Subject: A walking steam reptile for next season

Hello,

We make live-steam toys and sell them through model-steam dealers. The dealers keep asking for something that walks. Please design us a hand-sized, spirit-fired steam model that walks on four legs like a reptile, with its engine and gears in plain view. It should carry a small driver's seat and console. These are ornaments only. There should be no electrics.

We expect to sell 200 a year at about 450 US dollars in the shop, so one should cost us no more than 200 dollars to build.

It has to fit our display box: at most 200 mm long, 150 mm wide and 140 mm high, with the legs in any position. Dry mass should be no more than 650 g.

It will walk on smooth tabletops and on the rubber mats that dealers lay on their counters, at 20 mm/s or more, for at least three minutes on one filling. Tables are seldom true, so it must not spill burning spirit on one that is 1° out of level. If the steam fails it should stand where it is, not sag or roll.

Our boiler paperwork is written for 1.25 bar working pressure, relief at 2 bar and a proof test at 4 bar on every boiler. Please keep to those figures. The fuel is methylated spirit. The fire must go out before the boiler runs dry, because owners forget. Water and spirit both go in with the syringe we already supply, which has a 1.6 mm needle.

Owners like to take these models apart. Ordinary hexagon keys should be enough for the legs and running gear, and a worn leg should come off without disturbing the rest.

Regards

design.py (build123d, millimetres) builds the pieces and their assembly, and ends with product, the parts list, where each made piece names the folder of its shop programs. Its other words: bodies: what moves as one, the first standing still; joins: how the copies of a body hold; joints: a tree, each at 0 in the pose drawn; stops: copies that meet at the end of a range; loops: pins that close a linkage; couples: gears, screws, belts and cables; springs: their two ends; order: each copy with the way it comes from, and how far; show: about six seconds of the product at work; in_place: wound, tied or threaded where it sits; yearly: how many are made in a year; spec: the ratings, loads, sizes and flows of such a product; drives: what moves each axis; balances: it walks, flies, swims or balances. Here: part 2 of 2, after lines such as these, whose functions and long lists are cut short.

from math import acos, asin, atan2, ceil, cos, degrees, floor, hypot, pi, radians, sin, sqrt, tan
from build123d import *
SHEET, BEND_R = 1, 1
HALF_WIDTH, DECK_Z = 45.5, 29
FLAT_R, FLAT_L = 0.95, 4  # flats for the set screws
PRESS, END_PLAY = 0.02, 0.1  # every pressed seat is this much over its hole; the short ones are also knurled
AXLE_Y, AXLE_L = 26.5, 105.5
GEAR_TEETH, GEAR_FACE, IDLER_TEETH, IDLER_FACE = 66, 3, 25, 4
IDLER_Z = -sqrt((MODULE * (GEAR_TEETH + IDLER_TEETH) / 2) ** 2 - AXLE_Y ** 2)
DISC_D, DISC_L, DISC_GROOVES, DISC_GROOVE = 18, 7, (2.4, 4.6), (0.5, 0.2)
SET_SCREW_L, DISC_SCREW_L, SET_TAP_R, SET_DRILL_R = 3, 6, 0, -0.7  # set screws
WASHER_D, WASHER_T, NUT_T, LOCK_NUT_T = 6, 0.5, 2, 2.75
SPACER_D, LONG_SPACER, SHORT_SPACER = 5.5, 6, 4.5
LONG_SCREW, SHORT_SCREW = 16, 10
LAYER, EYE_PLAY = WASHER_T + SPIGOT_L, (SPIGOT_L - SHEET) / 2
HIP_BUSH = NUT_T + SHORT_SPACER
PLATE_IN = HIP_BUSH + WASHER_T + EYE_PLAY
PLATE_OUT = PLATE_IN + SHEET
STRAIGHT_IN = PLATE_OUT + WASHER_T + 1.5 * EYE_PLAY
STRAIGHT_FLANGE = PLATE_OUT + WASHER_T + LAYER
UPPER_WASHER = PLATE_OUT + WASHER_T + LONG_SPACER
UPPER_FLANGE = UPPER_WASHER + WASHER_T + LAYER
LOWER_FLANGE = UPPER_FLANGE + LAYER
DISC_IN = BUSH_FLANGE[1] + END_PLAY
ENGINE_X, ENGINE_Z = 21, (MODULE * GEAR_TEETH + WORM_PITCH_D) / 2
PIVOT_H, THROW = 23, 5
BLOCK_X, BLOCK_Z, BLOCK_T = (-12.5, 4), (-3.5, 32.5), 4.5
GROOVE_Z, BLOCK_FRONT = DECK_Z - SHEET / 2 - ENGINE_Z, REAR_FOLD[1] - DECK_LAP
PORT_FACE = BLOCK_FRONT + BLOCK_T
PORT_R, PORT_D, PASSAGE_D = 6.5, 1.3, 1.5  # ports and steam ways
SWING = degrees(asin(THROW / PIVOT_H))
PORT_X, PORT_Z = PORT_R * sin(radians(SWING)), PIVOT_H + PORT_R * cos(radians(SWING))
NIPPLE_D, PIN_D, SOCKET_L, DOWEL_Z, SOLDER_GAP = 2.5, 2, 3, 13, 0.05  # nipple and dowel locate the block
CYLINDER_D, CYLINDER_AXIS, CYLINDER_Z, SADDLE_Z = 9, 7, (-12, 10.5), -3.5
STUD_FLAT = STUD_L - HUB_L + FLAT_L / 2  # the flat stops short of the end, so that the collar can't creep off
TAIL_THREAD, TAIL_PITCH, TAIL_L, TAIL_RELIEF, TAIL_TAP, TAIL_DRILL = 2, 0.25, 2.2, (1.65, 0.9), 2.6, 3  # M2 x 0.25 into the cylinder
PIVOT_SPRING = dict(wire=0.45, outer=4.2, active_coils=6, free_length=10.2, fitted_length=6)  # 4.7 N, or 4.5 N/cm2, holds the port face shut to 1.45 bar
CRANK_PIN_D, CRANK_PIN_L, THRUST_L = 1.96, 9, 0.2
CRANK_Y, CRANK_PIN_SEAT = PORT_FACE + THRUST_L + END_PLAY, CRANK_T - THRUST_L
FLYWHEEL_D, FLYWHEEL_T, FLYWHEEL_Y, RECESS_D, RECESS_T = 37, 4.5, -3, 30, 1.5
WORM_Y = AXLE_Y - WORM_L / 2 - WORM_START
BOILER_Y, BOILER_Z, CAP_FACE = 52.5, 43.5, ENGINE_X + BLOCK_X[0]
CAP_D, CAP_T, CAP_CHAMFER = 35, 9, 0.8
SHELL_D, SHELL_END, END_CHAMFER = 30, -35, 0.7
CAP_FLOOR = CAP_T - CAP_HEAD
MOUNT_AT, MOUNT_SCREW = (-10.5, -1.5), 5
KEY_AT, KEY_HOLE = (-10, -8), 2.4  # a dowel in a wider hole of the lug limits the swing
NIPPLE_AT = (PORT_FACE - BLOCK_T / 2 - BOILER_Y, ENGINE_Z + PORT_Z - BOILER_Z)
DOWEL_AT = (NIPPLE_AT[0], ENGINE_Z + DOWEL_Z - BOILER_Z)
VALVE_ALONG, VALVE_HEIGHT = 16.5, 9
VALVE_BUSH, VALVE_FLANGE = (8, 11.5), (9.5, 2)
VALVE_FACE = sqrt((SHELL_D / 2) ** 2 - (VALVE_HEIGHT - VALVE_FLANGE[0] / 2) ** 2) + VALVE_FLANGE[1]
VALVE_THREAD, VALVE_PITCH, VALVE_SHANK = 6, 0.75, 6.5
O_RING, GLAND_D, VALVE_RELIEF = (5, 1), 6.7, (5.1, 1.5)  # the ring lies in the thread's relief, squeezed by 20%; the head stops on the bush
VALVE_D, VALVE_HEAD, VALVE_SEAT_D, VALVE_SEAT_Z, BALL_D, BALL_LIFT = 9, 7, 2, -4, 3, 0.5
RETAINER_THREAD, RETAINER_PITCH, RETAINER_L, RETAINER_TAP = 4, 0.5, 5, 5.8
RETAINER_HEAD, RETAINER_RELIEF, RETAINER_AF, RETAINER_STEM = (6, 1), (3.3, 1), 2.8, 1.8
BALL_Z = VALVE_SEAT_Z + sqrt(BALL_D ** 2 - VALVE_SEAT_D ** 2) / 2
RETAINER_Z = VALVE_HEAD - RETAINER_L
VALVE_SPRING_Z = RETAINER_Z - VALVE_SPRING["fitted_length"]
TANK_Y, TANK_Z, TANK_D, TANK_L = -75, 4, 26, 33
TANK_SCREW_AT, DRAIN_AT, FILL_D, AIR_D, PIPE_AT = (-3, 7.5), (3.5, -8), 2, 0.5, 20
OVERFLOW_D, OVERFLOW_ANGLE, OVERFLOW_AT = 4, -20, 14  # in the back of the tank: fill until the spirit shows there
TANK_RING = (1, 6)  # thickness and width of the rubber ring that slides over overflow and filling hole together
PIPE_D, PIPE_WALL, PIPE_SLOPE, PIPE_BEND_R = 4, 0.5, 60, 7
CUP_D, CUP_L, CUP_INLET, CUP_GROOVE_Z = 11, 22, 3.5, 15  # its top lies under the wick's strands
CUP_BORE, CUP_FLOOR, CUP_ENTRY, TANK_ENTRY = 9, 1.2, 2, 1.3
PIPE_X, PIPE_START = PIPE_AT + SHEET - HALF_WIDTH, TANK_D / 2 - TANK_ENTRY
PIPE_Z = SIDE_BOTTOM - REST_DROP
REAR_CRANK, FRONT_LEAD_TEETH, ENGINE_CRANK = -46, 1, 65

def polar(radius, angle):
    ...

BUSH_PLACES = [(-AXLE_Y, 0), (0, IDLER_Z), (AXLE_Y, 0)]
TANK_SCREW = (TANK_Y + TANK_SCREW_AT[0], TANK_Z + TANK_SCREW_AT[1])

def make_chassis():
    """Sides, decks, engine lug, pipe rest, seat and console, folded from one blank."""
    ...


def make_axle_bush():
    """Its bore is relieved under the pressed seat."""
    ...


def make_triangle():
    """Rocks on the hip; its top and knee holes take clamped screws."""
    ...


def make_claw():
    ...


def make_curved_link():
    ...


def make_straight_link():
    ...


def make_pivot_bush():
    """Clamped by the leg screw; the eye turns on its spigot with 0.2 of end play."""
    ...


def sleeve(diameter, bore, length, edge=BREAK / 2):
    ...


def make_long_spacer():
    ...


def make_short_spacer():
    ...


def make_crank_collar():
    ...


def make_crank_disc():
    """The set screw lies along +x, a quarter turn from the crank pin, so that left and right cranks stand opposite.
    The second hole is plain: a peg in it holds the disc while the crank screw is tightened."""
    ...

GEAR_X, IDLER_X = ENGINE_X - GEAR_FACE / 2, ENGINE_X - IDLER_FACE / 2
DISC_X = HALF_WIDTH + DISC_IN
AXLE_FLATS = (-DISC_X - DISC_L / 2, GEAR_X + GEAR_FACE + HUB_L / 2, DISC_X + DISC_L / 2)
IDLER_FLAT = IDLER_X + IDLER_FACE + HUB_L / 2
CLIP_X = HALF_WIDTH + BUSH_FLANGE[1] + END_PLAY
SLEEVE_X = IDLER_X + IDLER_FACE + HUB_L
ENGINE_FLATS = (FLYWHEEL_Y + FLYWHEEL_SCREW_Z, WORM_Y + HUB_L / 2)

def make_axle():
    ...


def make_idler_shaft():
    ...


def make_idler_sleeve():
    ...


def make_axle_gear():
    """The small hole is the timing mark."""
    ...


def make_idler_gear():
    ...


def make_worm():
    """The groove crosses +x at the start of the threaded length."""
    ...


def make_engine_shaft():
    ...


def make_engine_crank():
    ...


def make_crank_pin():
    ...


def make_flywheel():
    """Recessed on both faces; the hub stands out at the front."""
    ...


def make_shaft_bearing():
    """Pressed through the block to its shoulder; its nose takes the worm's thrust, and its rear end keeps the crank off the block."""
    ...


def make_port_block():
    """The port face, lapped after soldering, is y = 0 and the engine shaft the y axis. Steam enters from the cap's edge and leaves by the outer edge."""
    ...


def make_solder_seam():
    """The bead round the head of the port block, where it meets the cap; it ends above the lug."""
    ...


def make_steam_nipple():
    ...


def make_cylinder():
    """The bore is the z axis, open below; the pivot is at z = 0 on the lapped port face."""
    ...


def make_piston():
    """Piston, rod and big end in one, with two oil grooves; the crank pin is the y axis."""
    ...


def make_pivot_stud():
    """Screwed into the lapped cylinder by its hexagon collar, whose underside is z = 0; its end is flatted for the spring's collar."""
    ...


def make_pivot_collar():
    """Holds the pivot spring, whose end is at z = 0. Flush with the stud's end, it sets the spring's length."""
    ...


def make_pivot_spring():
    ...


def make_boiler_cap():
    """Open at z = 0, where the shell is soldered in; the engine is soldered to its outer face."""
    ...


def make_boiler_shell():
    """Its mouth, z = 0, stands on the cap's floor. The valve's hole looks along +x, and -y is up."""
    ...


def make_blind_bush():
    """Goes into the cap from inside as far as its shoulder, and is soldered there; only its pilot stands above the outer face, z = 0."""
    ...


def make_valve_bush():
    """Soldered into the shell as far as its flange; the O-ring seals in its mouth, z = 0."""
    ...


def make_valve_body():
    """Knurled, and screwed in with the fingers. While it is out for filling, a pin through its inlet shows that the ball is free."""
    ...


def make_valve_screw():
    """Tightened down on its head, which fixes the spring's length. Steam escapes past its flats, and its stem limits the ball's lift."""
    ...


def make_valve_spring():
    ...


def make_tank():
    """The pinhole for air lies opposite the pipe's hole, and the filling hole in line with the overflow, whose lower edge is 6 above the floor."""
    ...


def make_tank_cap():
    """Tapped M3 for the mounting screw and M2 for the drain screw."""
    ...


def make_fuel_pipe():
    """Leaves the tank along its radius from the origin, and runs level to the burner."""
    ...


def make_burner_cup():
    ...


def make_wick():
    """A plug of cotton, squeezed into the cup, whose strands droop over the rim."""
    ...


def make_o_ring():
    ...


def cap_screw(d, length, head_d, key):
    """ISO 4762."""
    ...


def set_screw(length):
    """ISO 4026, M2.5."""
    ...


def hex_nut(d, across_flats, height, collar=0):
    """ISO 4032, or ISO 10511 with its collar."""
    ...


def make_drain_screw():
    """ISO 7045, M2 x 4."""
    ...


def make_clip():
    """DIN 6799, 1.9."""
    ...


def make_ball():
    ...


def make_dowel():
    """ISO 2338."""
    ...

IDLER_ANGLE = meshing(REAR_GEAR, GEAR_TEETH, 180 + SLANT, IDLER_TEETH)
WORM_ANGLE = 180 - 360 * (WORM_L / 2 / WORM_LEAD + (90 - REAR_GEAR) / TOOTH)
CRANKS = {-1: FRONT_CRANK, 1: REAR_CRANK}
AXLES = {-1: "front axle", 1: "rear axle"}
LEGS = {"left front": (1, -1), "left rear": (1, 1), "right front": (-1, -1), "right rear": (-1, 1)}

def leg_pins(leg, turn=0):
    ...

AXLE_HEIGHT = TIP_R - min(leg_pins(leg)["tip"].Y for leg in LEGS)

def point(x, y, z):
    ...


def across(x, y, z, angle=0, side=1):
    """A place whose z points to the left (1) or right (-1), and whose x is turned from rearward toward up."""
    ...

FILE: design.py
def along(y, angle=0, height=0, way=1):
    """A place on or above the engine shaft whose z points to the rear (1) or front (-1), and whose x is turned from up toward left."""
    return Plane(point(ENGINE_X, y, ENGINE_Z + height), (sin(radians(angle)), 0, cos(radians(angle))), (0, way, 0)).location


def on_flat(shaft, z, length):
    """The place of a set screw that bears on the shaft's flat at z."""
    return shaft * Pos(FLAT_R + length, 0, z) * Rot(0, 90, 0)


def on_pin(leg, pin, out=0, way=1):
    """A place on that pin, so far outside the chassis, with z outward (1) or inward (-1)."""
    (side, end), spot = LEGS[leg], leg_pins(leg)[pin]
    return across(side * (HALF_WIDTH + out), end * (AXLE_Y + spot.X), spot.Y, side=side * way)


def between(leg, first, second, out):
    """The place of a flat leg piece that runs from one pin to another, its inner face so far outside the chassis."""
    side, end = LEGS[leg]
    start, stop = (on_pin(leg, pin, out + SHEET * (side != end)).position for pin in (first, second))
    return Plane(start, stop - start, (end, 0, 0)).location


# What sits on each pin, from the chassis outward: piece, how far out, and which way it faces
INNER_NUT = [("Lock nut", PLATE_IN - WASHER_T, -1), ("Washer", PLATE_IN, -1)]
SHORT_PIN = [*INNER_NUT, ("Washer", PLATE_OUT, 1), ("Pivot bush", STRAIGHT_FLANGE, -1), ("Nut", STRAIGHT_FLANGE, 1),
             ("Short screw", STRAIGHT_FLANGE + NUT_T, 1)]  # threaded to the head; 4.3 of it is left for the lock nut
UPPER_EYE = [("Washer", UPPER_WASHER, 1), ("Pivot bush", UPPER_FLANGE, -1)]
LOWER_EYE = [("Pivot bush", LOWER_FLANGE, -1), ("Long screw", LOWER_FLANGE, 1)]
STACKS = {
    "hip": [("Long screw", -SHEET, -1), ("Nut", 0, 1), ("Short spacer", NUT_T, 1), ("Pivot bush", HIP_BUSH, 1), ("Pivot bush", HIP_BUSH + LAYER, 1),
            ("Washer", HIP_BUSH + 2 * LAYER, 1), ("Lock nut", HIP_BUSH + 2 * LAYER + WASHER_T, 1)],
    "crank": [("Crank collar", DISC_IN + DISC_L, 1), ("Short spacer", UPPER_WASHER - SHORT_SPACER, 1), *UPPER_EYE, *LOWER_EYE],
    "top": [*INNER_NUT, ("Washer", PLATE_OUT, 1), ("Long spacer", PLATE_OUT + WASHER_T, 1), *UPPER_EYE,
            ("Washer", UPPER_FLANGE, 1), ("Long screw", UPPER_FLANGE + WASHER_T, 1)],
    "knee": SHORT_PIN,
    "heel": [*INNER_NUT, ("Washer", PLATE_OUT, 1), ("Pivot bush", STRAIGHT_FLANGE, -1), ("Long spacer", STRAIGHT_FLANGE, 1),
             ("Washer", STRAIGHT_FLANGE + LONG_SPACER, 1), *LOWER_EYE],
    "ankle": SHORT_PIN,
}
# Each flat piece of a leg: piece, the pins it runs between, and how far out
LINKS = {
    "triangle": ("Triangle", "hip", "knee", PLATE_IN), "claw": ("Claw", "heel", "ankle", PLATE_IN),
    "inner link": ("Straight link", "hip", "heel", STRAIGHT_IN), "outer link": ("Straight link", "knee", "ankle", STRAIGHT_IN),
    "upper link": ("Curved link", "crank", "top", UPPER_WASHER + WASHER_T + EYE_PLAY), "lower link": ("Curved link", "heel", "crank", UPPER_FLANGE + EYE_PLAY),
}


def leg_copies():
    """The places of the legs' copies by piece, and their names by leg and link or pin."""
    places, names = {}, {}
    for leg in LEGS:
        rows = [(link, piece, between(leg, *row)) for link, (piece, *row) in LINKS.items()]
        rows += [(pin, piece, on_pin(leg, pin, *row)) for pin, stack in STACKS.items() for piece, *row in stack]
        for key, piece, place in rows:
            places.setdefault(piece, []).append(place)
            names.setdefault((leg, key), []).append(f"{piece}-{len(places[piece])}")
    return places, names


PLACES, NAMES = leg_copies()
AXLE_AT = [across(0, end * AXLE_Y, 0, CRANKS[end] + 90) for end in AXLES]
DISC_AT = [across(side * DISC_X, end * AXLE_Y, 0, CRANKS[end] + 90, side) for side, end in LEGS.values()]
IDLER_AT, SHAFT_AT = across(0, 0, IDLER_Z, IDLER_ANGLE), along(0, WORM_ANGLE)
CRANK_AT = along(CRANK_Y, ENGINE_CRANK)
CRANK_PIN = Vector(ENGINE_X + THROW * sin(radians(ENGINE_CRANK)), PORT_FACE + CYLINDER_AXIS, AXLE_HEIGHT + ENGINE_Z + THROW * cos(radians(ENGINE_CRANK)))
PIVOT = point(ENGINE_X, PORT_FACE + CYLINDER_AXIS, ENGINE_Z + PIVOT_H)
BORE_WAY, ROD_REACH = (PIVOT - CRANK_PIN).normalized(), (PIVOT - CRANK_PIN).length
TILT = degrees(asin(BORE_WAY.X))
CAP_AT = across(CAP_FACE - CAP_T, BOILER_Y, BOILER_Z)
SHELL_AT = CAP_AT * Pos(0, 0, CAP_FLOOR) * Rot(180, 0, 0)
VALVE = SHELL_AT * Pos(VALVE_FACE, -VALVE_HEIGHT, VALVE_ALONG) * Rot(0, 90, 0)
BLOCK_AT = Pos(point(ENGINE_X, PORT_FACE, ENGINE_Z))
TANK_AT = across(SHEET - HALF_WIDTH, TANK_Y, TANK_Z)
CUP_AT = Pos(point(PIPE_X, BOILER_Y, PIPE_Z - CUP_INLET))
MOUNTS = [CAP_AT * Pos(*MOUNT_AT, CAP_T + SHEET), across(-HALF_WIDTH, *TANK_SCREW, side=-1)]
DRAIN = TANK_AT * Pos(*DRAIN_AT) * Rot(180, 0, 0)
SPRING_END = BLOCK_FRONT - PIVOT_SPRING["fitted_length"]

if __name__ == "__main__":
    axle_bush, axle, axle_gear, crank_disc = make_axle_bush(), make_axle(), make_axle_gear(), make_crank_disc()
    triangle, claw, curved_link, straight_link = make_triangle(), make_claw(), make_curved_link(), make_straight_link()
    pivot_bush, long_spacer, short_spacer, crank_collar = make_pivot_bush(), make_long_spacer(), make_short_spacer(), make_crank_collar()
    long_screw, short_screw, mount_screw = cap_screw(2.5, LONG_SCREW, 4.5, 2), cap_screw(2.5, SHORT_SCREW, 4.5, 2), cap_screw(3, MOUNT_SCREW, 5.5, 2.5)
    nut, lock_nut = hex_nut(2.5, 5, NUT_T), hex_nut(2.5, 5, NUT_T, LOCK_NUT_T - NUT_T)
    washer, dowel = sleeve(WASHER_D, 2.7, WASHER_T, 0), make_dowel()
    hub_screw, disc_screw = set_screw(SET_SCREW_L), set_screw(DISC_SCREW_L)
    assembly = Compound(children=[
        Pos(point(0, 0, 0)) * make_chassis(),  # Chassis-1
        *[across(side * HALF_WIDTH, y, z, side=-side) * axle_bush for side in (1, -1) for y, z in BUSH_PLACES],  # Axle bush
        *[place * axle for place in AXLE_AT],  # Axle
        *[place * Pos(0, 0, GEAR_X) * axle_gear for place in AXLE_AT],  # Axle gear
        *[place * crank_disc for place in DISC_AT],  # Crank disc
        *[on_flat(place, DISC_L / 2, DISC_SCREW_L) * disc_screw for place in DISC_AT],  # Disc screw
        *[on_flat(place, AXLE_FLATS[1], SET_SCREW_L) * hub_screw for place in AXLE_AT],  # Hub screw
        IDLER_AT * make_idler_shaft(),  # Idler shaft-1
        IDLER_AT * Pos(0, 0, IDLER_X) * make_idler_gear(),  # Idler gear-1
        IDLER_AT * Pos(0, 0, SLEEVE_X) * make_idler_sleeve(),  # Idler sleeve-1
        on_flat(IDLER_AT, IDLER_FLAT, SET_SCREW_L) * hub_screw,  # Hub screw-3
        across(CLIP_X, 0, IDLER_Z, 90) * make_clip(),  # Clip-1
        *[place * triangle for place in PLACES["Triangle"]],  # Triangle
        *[place * claw for place in PLACES["Claw"]],  # Claw
        *[place * curved_link for place in PLACES["Curved link"]],  # Curved link
        *[place * straight_link for place in PLACES["Straight link"]],  # Straight link
        *[place * pivot_bush for place in PLACES["Pivot bush"]],  # Pivot bush
        *[place * long_spacer for place in PLACES["Long spacer"]],  # Long spacer
        *[place * short_spacer for place in PLACES["Short spacer"]],  # Short spacer
        *[place * crank_collar for place in PLACES["Crank collar"]],  # Crank collar
        *[place * long_screw for place in PLACES["Long screw"]],  # Long screw
        *[place * short_screw for place in PLACES["Short screw"]],  # Short screw
        *[place * washer for place in PLACES["Washer"]],  # Washer
        *[place * nut for place in PLACES["Nut"]],  # Nut
        *[place * lock_nut for place in PLACES["Lock nut"]],  # Lock nut
        BLOCK_AT * make_port_block(),  # Port block-1
        BLOCK_AT * make_solder_seam(),  # Solder seam-1
        along(BLOCK_FRONT) * make_shaft_bearing(),  # Shaft bearing-1
        SHAFT_AT * make_engine_shaft(),  # Engine shaft-1
        SHAFT_AT * Pos(0, 0, WORM_Y) * make_worm(),  # Worm-1
        SHAFT_AT * Pos(0, 0, FLYWHEEL_Y) * make_flywheel(),  # Flywheel-1
        *[on_flat(SHAFT_AT, y, SET_SCREW_L) * hub_screw for y in ENGINE_FLATS],  # Hub screw
        CRANK_AT * make_engine_crank(),  # Engine crank-1
        CRANK_AT * Pos(THROW, 0, THRUST_L) * make_crank_pin(),  # Crank pin-1
        Pos(PIVOT) * Rot(0, TILT, 0) * make_cylinder(),  # Cylinder-1
        Pos(CRANK_PIN) * Rot(0, TILT, 0) * make_piston(),  # Piston-1
        along(PORT_FACE, 0, PIVOT_H, -1) * make_pivot_stud(),  # Pivot stud-1
        along(SPRING_END, 0, PIVOT_H) * make_pivot_spring(),  # Pivot spring-1
        along(SPRING_END, 0, PIVOT_H, -1) * make_pivot_collar(),  # Pivot collar-1
        on_flat(along(PORT_FACE, 0, PIVOT_H, -1), STUD_FLAT, SET_SCREW_L) * hub_screw,  # Hub screw-6
        CAP_AT * make_boiler_cap(),  # Boiler cap-1
        SHELL_AT * make_boiler_shell(),  # Boiler shell-1
        CAP_AT * Pos(*MOUNT_AT, CAP_T) * make_blind_bush(),  # Blind bush-1
        CAP_AT * Pos(*NIPPLE_AT, CAP_T - SOCKET_L) * make_steam_nipple(),  # Steam nipple-1
        CAP_AT * Pos(*DOWEL_AT, CAP_T - SOCKET_L) * dowel,  # Dowel-1
        CAP_AT * Pos(*KEY_AT, CAP_T + SHEET - 2 * SOCKET_L) * dowel,  # Dowel-2
        VALVE * make_valve_bush(),  # Valve bush-1
        VALVE * make_valve_body(),  # Valve body-1
        VALVE * Pos(0, 0, -VALVE_RELIEF[1] / 2) * make_o_ring(),  # Valve O-ring-1
        VALVE * Pos(0, 0, BALL_Z) * make_ball(),  # Valve ball-1
        VALVE * Pos(0, 0, VALVE_SPRING_Z) * make_valve_spring(),  # Valve spring-1
        VALVE * Pos(0, 0, RETAINER_Z) * make_valve_screw(),  # Valve screw-1
        *[place * mount_screw for place in MOUNTS],  # Mount screw
        TANK_AT * make_tank(),  # Tank-1
        TANK_AT * make_tank_cap(),  # Tank cap-1
        TANK_AT * Pos(0, 0, OVERFLOW_AT - TANK_RING[1] / 2) * sleeve(TANK_D + 2 * TANK_RING[0], TANK_D - PRESS, TANK_RING[1], 0),  # Tank ring-1
        DRAIN * sleeve(5, 2.2, 0.3, 0),  # Drain washer-1
        DRAIN * Pos(0, 0, 0.3) * make_drain_screw(),  # Drain screw-1
        Pos((TANK_AT * Pos(polar(PIPE_START, -PIPE_SLOPE) + (0, 0, PIPE_AT))).position) * make_fuel_pipe(),  # Fuel pipe-1
        CUP_AT * make_burner_cup(),  # Burner cup-1
        CUP_AT * Pos(0, 0, CUP_L) * make_wick(),  # Wick-1
    ])


# ---------------------------------------------------------------- the product

X, Y, Z = [1, 0, 0], [0, 1, 0], [0, 0, 1]
LEFT, RIGHT, FRONT, REAR, ABOVE, BELOW = X, [-1, 0, 0], [0, -1, 0], Y, Z, [0, 0, -1]
MATERIALS = {
    ("stainless steel 304", "stainless steel"): ["Chassis", "Triangle", "Claw", "Curved link", "Straight link", "Pivot spring", "Valve spring"],
    ("stainless steel 420", "stainless steel"): ["Axle", "Idler shaft", "Engine shaft"],
    ("stainless steel 303", "stainless steel"): ["Idler sleeve", "Crank pin", "Pivot stud"],
    ("brass C360", "brass"): ["Pivot bush", "Crank collar", "Crank disc", "Axle gear", "Idler gear", "Flywheel", "Engine crank", "Shaft bearing", "Port block",
                              "Steam nipple", "Cylinder", "Piston", "Pivot collar", "Boiler cap", "Boiler shell", "Blind bush", "Valve bush", "Valve body", "Valve screw",
                              "Tank", "Tank cap", "Burner cup"],
    ("phosphor bronze", "bronze"): ["Axle bush", "Worm"],
    ("copper", "copper"): ["Long spacer", "Short spacer", "Fuel pipe"],
}
MADE = {name: {"folder": name.lower().replace(" ", "_"), "material": material, "finish": finish} for (material, finish), names in MATERIALS.items() for name in names}


def thread(piece, male, d, pitch, start, end, axis=Z):
    MADE[piece].setdefault("threads", []).append({"male": male, "d": d, "pitch": pitch, "from": [start * k for k in axis], "to": [end * k for k in axis]})


thread("Cylinder", False, TAIL_THREAD, TAIL_PITCH, -CYLINDER_AXIS, TAIL_TAP - CYLINDER_AXIS, Y)
thread("Pivot stud", True, TAIL_THREAD, TAIL_PITCH, -TAIL_L, -TAIL_RELIEF[1])
thread("Valve bush", False, VALVE_THREAD, VALVE_PITCH, -VALVE_RELIEF[1], -VALVE_BUSH[1])
thread("Valve body", True, VALVE_THREAD, VALVE_PITCH, -VALVE_SHANK, -VALVE_RELIEF[1])
thread("Valve body", False, RETAINER_THREAD, RETAINER_PITCH, VALVE_HEAD, VALVE_HEAD - RETAINER_TAP)
thread("Valve screw", True, RETAINER_THREAD, RETAINER_PITCH, 0, RETAINER_L - RETAINER_RELIEF[1])


def stainless(name):
    return {"bought": name, "material": "stainless steel 304", "finish": "stainless steel"}


def put(copies, way=None, travel=25):
    return {"put": [copies] if isinstance(copies, str) else copies, **({"from": way, "travel": travel} if way else {})}


def hinge(name, on, moves, at, axis=X, **more):
    return {"name": name, "type": "hinge", "on": on, "moves": moves, "at": list(at), "axis": axis, **more}


def axle_body(number, end):
    legs = [(k + 1, leg) for k, leg in enumerate(LEGS) if LEGS[leg][1] == end]
    return [f"Axle-{number}", f"Axle gear-{number}", f"Hub screw-{number}",
            *(copy for k, leg in legs for copy in (f"Crank disc-{k}", f"Disc screw-{k}", *NAMES[leg, "crank"]))]


def leg_bodies(leg):
    pins = {"triangle": ("top", "knee"), "claw": ("heel", "ankle")}
    return {f"{leg} {link}": NAMES[leg, link] + [copy for pin in pins.get(link, ()) for copy in NAMES[leg, pin]] for link in LINKS}


def pin_in(leg, pin, link):
    return on_pin(leg, pin, LINKS[link][3] + SHEET / 2).position


def rocking(leg, line, base=None):
    """How far the line between two pins rocks in a stride, to whole degrees, against the chassis or another such line."""
    def angle(turn):
        pins = leg_pins(leg, turn)
        heading = lambda first, second: degrees(atan2((pins[second] - pins[first]).Y, LEGS[leg][1] * (pins[second] - pins[first]).X))
        return heading(*line) - (heading(*base) if base else 0)
    swings = [(angle(turn) - angle(0) + 180) % 360 - 180 for turn in range(0, 360, 2)]
    return [floor(min(swings) - 0.1), ceil(max(swings) + 0.1)]


def leg_joints(leg):
    axle, arm, inner = AXLES[LEGS[leg][1]], ("hip", "knee"), ("hip", "heel")
    rows = [("hip", "frame", "triangle", "hip", "triangle", rocking(leg, arm)),
            ("swing", "frame", "inner link", "hip", "inner link", rocking(leg, inner)),
            ("knee", f"{leg} triangle", "outer link", "knee", "outer link", rocking(leg, ("knee", "ankle"), arm)),
            ("heel", f"{leg} inner link", "claw", "heel", "inner link", rocking(leg, ("heel", "ankle"), inner)),
            ("upper crank pin", axle, "upper link", "crank", "upper link", None), ("lower crank pin", axle, "lower link", "crank", "lower link", None)]
    return [hinge(f"{leg} {name}", on, f"{leg} {moves}", pin_in(leg, pin, eye), **({"range": swing} if swing else {})) for name, on, moves, pin, eye, swing in rows]


def leg_loops(leg):
    rows = [("upper link", "triangle", "top"), ("lower link", "claw", "heel"), ("outer link", "claw", "ankle")]
    return [{"between": [f"{leg} {eye}", f"{leg} {plate}"], "at": list(pin_in(leg, pin, eye)), "axis": X} for eye, plate, pin in rows]


def leg_order(leg):
    """Its five screws stand head down in a jig, and each layer drops over them. Gripped at the hip, whose second bush lies between triangle
    and inner link, the leg slides on its hip screw while the crank screw, with its stack on it, is driven into the disc."""
    out, inward = (LEFT, RIGHT)[::LEGS[leg][0]]
    hip, crank, top, knee, heel, ankle = (NAMES[leg, pin] for pin in STACKS)
    link = lambda *keys: [NAMES[leg, key][0] for key in keys]
    level = lambda k, *stacks: [stack[k] for stack in stacks]
    pins, plate_pins = (crank, top, knee, heel, ankle), (top, knee, heel, ankle)
    layers = [level(-2, *pins), link("lower link"), level(-3, *pins), link("upper link"), level(-4, crank, top, heel), level(-5, crank, top, heel),
              link("outer link", "inner link"), [crank[0], hip[4], *level(2, *plate_pins)], link("triangle", "claw"), level(1, *plate_pins), level(0, *plate_pins)]
    bench = [put(level(-1, *pins)), *(put(layer, inward) for layer in layers)]
    return [put(hip[2], out), put(hip[3], out), {"group": leg, "steps": bench}, *(put(copy, out) for copy in (f"@{leg}", hip[5], hip[6]))]


def flat_way(place):
    return list(place.x_axis.direction)


IN_BOILER, IN_VALVE = list((CAP_AT * Pos(0, 0, SHELL_END / 2)).position), list((VALVE * Pos(0, 0.4 * RETAINER_THREAD, VALVE_HEAD - 1)).position)
IN_CYLINDER, IN_EXHAUST = list(PIVOT + (0, 0, PORT_R + 1)), list(point(ENGINE_X + BLOCK_X[1] - 0.5, PORT_FACE - BLOCK_T / 2, ENGINE_Z + PORT_Z))
IN_TANK, IN_CUP = list((TANK_AT * Pos(0, 0, PIPE_AT)).position), list((CUP_AT * Pos(0, -CUP_BORE / 2, CUP_INLET)).position)

product = {
    "name": "Steam-powered four-legged walker",
    "yearly": 200,
    "pieces": {
        **MADE,
        "Long screw": stainless(f"ISO4762 M2.5x{LONG_SCREW}"),
        "Short screw": stainless(f"ISO4762 M2.5x{SHORT_SCREW}"),
        "Mount screw": stainless(f"ISO4762 M3x{MOUNT_SCREW}"),
        "Hub screw": stainless(f"ISO4026 M2.5x{SET_SCREW_L}"),
        "Disc screw": stainless(f"ISO4026 M2.5x{DISC_SCREW_L}"),
        "Drain screw": stainless("ISO7045 M2x4"),
        "Nut": stainless("ISO4032 M2.5"),
        "Lock nut": stainless("ISO10511 M2.5"),
        "Clip": stainless("DIN6799 1.9"),
        "Dowel": stainless(f"ISO2338 2x{2 * SOCKET_L}"),
        "Valve ball": stainless(f"BALL {BALL_D}"),
        "Washer": {"bought": "ISO7089 M2.5", "material": "brass C260", "finish": "brass"},
        "Drain washer": {"bought": "NYLON M2"},
        "Valve O-ring": {"bought": f"ORING {O_RING[0]}x{O_RING[1]}", "material": "rubber FKM", "finish": "black rubber"},  # bears oil and 200 C
        "Solder seam": {"bought": "silver solder rod Ag 155, as run", "material": "silver solder", "finish": "stainless steel", "grams": 0.2},
        "Wick": {"bought": "braided cotton wick 9.5 mm", "material": "cotton fabric", "finish": "#3a2c1e paint", "grams": 0.5},
        "Tank ring": {"bought": "flat EPDM rubber ring, 22 mm inside, 6 mm wide, 1 mm thick", "material": "rubber EPDM", "finish": "black rubber", "grams": 0.6},  # bears spirit
    },
    "bodies": {
        "frame": ["Chassis-1"],
        "engine": ["Engine shaft-1", "Engine crank-1", "Crank pin-1", "Worm-1", "Flywheel-1", "Hub screw-4", "Hub screw-5"],
        "cylinder": ["Cylinder-1", "Pivot stud-1", "Pivot collar-1", "Hub screw-6"],
        "piston": ["Piston-1"],
        "valve ball": ["Valve ball-1"],
        "front axle": axle_body(1, -1),
        "rear axle": axle_body(2, 1),
        "idler": ["Idler shaft-1", "Idler gear-1", "Idler sleeve-1", "Hub screw-3", "Clip-1"],  # the sleeve is only captive on the shaft
        **{name: copies for leg in LEGS for name, copies in leg_bodies(leg).items()},
    },
    # The set screws, crank screws, mounting screws, pivot stud and plain nuts also get thread-locker
    "joins": [
        *[[f"Axle bush-{k}", "Chassis-1", "press"] for k in range(1, 7)],
        ["Shaft bearing-1", "Port block-1", "press"], ["Engine shaft-1", "Engine crank-1", "press"], ["Crank pin-1", "Engine crank-1", "press"],
        ["Clip-1", "Idler shaft-1", "snap"],
        ["Wick-1", "Burner cup-1", "press"],  # pushed in by hand and open to the air
        ["Tank ring-1", "Tank-1", "press"],  # grips by its stretch and slides by hand
        # silver solder on everything that holds steam or spirit
        ["Port block-1", "Boiler cap-1", "solder"], ["Steam nipple-1", "Boiler cap-1", "solder"], ["Steam nipple-1", "Port block-1", "solder"],
        ["Dowel-1", "Boiler cap-1", "solder"], ["Dowel-1", "Port block-1", "solder"], ["Blind bush-1", "Boiler cap-1", "solder"],
        ["Dowel-2", "Boiler cap-1", "solder"], ["Boiler shell-1", "Boiler cap-1", "solder"], ["Valve bush-1", "Boiler shell-1", "solder"],
        ["Solder seam-1", "Boiler cap-1", "solder"], ["Solder seam-1", "Port block-1", "solder"],
        ["Tank cap-1", "Tank-1", "solder"], ["Fuel pipe-1", "Tank-1", "solder"], ["Fuel pipe-1", "Burner cup-1", "solder"],
    ],
    "joints": [
        hinge("engine", "frame", "engine", point(ENGINE_X, BLOCK_FRONT, ENGINE_Z), Y),
        hinge("cylinder", "frame", "cylinder", point(ENGINE_X, PORT_FACE, ENGINE_Z + PIVOT_H), Y, range=[-SWING - TILT, SWING - TILT]),
        {"name": "piston", "type": "slide", "on": "cylinder", "moves": "piston", "at": list(PIVOT), "axis": list(BORE_WAY),
         "range": [ROD_REACH - PIVOT_H - THROW, ROD_REACH - PIVOT_H + THROW]},
        hinge("rear axle", "frame", "rear axle", point(0, AXLE_Y, 0)),
        hinge("idler", "frame", "idler", point(0, 0, IDLER_Z)),
        hinge("front axle", "frame", "front axle", point(0, -AXLE_Y, 0)),
        *[joint for leg in LEGS for joint in leg_joints(leg)],
        {"name": "safety valve", "type": "slide", "on": "frame", "moves": "valve ball", "at": list((VALVE * Pos(0, 0, BALL_Z)).position), "axis": Y, "range": [0, BALL_LIFT]},
    ],
    "stops": [{"joint": "safety valve", "at": 0, "between": ["Valve ball-1", "Valve body-1"]},
              {"joint": "safety valve", "at": BALL_LIFT, "between": ["Valve ball-1", "Valve screw-1"]}],
    "loops": [{"between": ["piston", "engine"], "at": list(CRANK_PIN), "axis": Y}, *[loop for leg in LEGS for loop in leg_loops(leg)]],
    "couples": [
        {"follows": "rear axle", "drive": "engine", "ratio": 1 / GEAR_TEETH, "between": ["Axle gear-2", "Worm-1"]},
        {"follows": "idler", "drive": "rear axle", "ratio": -GEAR_TEETH / IDLER_TEETH, "between": ["Idler gear-1", "Axle gear-2"]},
        {"follows": "front axle", "drive": "idler", "ratio": -IDLER_TEETH / GEAR_TEETH, "between": ["Axle gear-1", "Idler gear-1"]},
    ],
    "springs": [
        {"copy": "Pivot spring-1", "from": ["cylinder", list(along(SPRING_END, 0, PIVOT_H).position)], "to": ["frame", list(along(BLOCK_FRONT, 0, PIVOT_H).position)]},
        {"copy": "Valve spring-1", "from": ["valve ball", list((VALVE * Pos(0, 0, VALVE_SPRING_Z)).position)], "to": ["frame", list((VALVE * Pos(0, 0, RETAINER_Z)).position)]},
    ],
    # 1.25 bar on the 7 mm piston is 4.8 N: 24 N mm at mid stroke, and 4.6 N mm over a turn at 60% mean pressure, at 1,500 rpm.
    # With the port face's drag, walking asks 1.4 N mm of it on a smooth table and 4.3 on rubber, and makes 66 mm an axle turn, 25 mm a second.
    # Nothing controls it: a flick of the flywheel starts it and snuffing the flame stops it
    "drives": [{"joint": "engine", "by": ["Cylinder-1", "Piston-1"], "rated": 0.0046, "peak": 0.024, "speed": 9000}],
    "balances": True,
    "order": [
        put("Chassis-1"),
        put([f"Axle bush-{k}" for k in (1, 2, 3)], LEFT), put([f"Axle bush-{k}" for k in (4, 5, 6)], RIGHT),
        *[step for leg, (side, _) in LEGS.items() for step in (put(NAMES[leg, "hip"][0], [-side, 0, 0]), put(NAMES[leg, "hip"][1], [side, 0, 0]))],
        {"group": "crankshaft", "steps": [put("Engine crank-1"), put("Crank pin-1", REAR), put("Engine shaft-1", FRONT)]},
        {"group": "power plant", "steps": [
            put("Boiler cap-1"), put(["Blind bush-1", "Dowel-2"], RIGHT), put(["Steam nipple-1", "Dowel-1"], LEFT), put("Port block-1", LEFT),
            {"put": ["Solder seam-1"], "in_place": "poured"}, put("Boiler shell-1", RIGHT), put("Valve bush-1", REAR), put("Shaft bearing-1", FRONT),
            put("@crankshaft", REAR, 70), put("Worm-1", FRONT, 50), put("Hub screw-5", flat_way(SHAFT_AT), 6)]},
        {"put": ["@power plant"], "path": [[-1.5, 0, 0], [0, 90, 0]]}, put("Mount screw-1", LEFT, 40),
        put("Flywheel-1", FRONT, 12), put("Hub screw-4", flat_way(SHAFT_AT), 6),
        {"group": "cylinder", "steps": [put("Cylinder-1"), put("Pivot stud-1", FRONT), put("Piston-1", list(-BORE_WAY))]},
        put("@cylinder", REAR, 40), put("Pivot spring-1", FRONT), put("Pivot collar-1", FRONT), put("Hub screw-6", ABOVE, 6),
        {"group": "safety valve", "steps": [put("Valve body-1"), put("Valve O-ring-1", FRONT), *[put(f"Valve {name}-1", REAR) for name in ("ball", "spring", "screw")]]},
        put("@safety valve", REAR),
        {"group": "burner", "steps": [
            put("Tank-1"), put("Tank cap-1", RIGHT), put("Fuel pipe-1", [0, cos(radians(PIPE_SLOPE)), -sin(radians(PIPE_SLOPE))]), put("Burner cup-1", REAR),
            put("Tank ring-1", RIGHT), put("Drain washer-1", RIGHT), put("Drain screw-1", RIGHT), put("Wick-1", ABOVE)]},
        {"put": ["@burner"], "path": [[4, 0, 4], [8, 0, 0], [0, 0, -50]]},
        put("Mount screw-2", RIGHT),
        put("Idler sleeve-1", BELOW), put("Idler gear-1", BELOW), put("Idler shaft-1", LEFT, 110),
        put("Hub screw-3", flat_way(IDLER_AT), 6), put("Clip-1", BELOW, 8),
        *[{"put": [f"Axle gear-{k}"], "path": [[-16, 0, 0], [0, 4 * end, -40]]} for k, end in enumerate(AXLES, 1)], put(["Axle-1", "Axle-2"], LEFT, 110),
        *[put(f"Hub screw-{k + 1}", flat_way(place), 6) for k, place in enumerate(AXLE_AT)],
        put(["Crank disc-1", "Crank disc-2"], LEFT), put(["Crank disc-3", "Crank disc-4"], RIGHT),
        *[put(f"Disc screw-{k + 1}", flat_way(place), 10) for k, place in enumerate(DISC_AT)],
        *[step for leg in LEGS for step in leg_order(leg)],
    ],
    "show": [{"move": {"engine": 2 * 360 * GEAR_TEETH}, "seconds": 6, "steady": True}],
    "spec": {
        "grams": 510,
        "work": [{"drive": "engine", "by": "fluid", "out": "rear axle", "travel": 360 / GEAR_TEETH, "newtons": 25, "rated": 4.6}],
        "loads": [{"in": "Boiler shell-1", "bar": 2}],
        "hot": {"Wick-1": 900, "Boiler shell-1": 134},  # the flame, and steam at the safety valve's setting
        "flows": [
            {"of": "steam", "bar": 1.25, "in": IN_BOILER, "out": IN_CYLINDER, "open": {"engine": 0}, "shut": {"engine": 215}, "bore": 1},
            {"of": "steam", "bar": 1.25, "in": IN_CYLINDER, "out": IN_EXHAUST, "open": {"engine": 215}, "shut": {"engine": 0}, "bore": 1},
            {"of": "steam", "bar": 2, "in": IN_BOILER, "out": IN_VALVE, "open": {"safety valve": BALL_LIFT}, "shut": {"safety valve": 0}},
            {"of": "methylated spirit", "bar": 0, "in": IN_TANK, "out": IN_CUP, "bore": 2.5},
        ],
    },
}
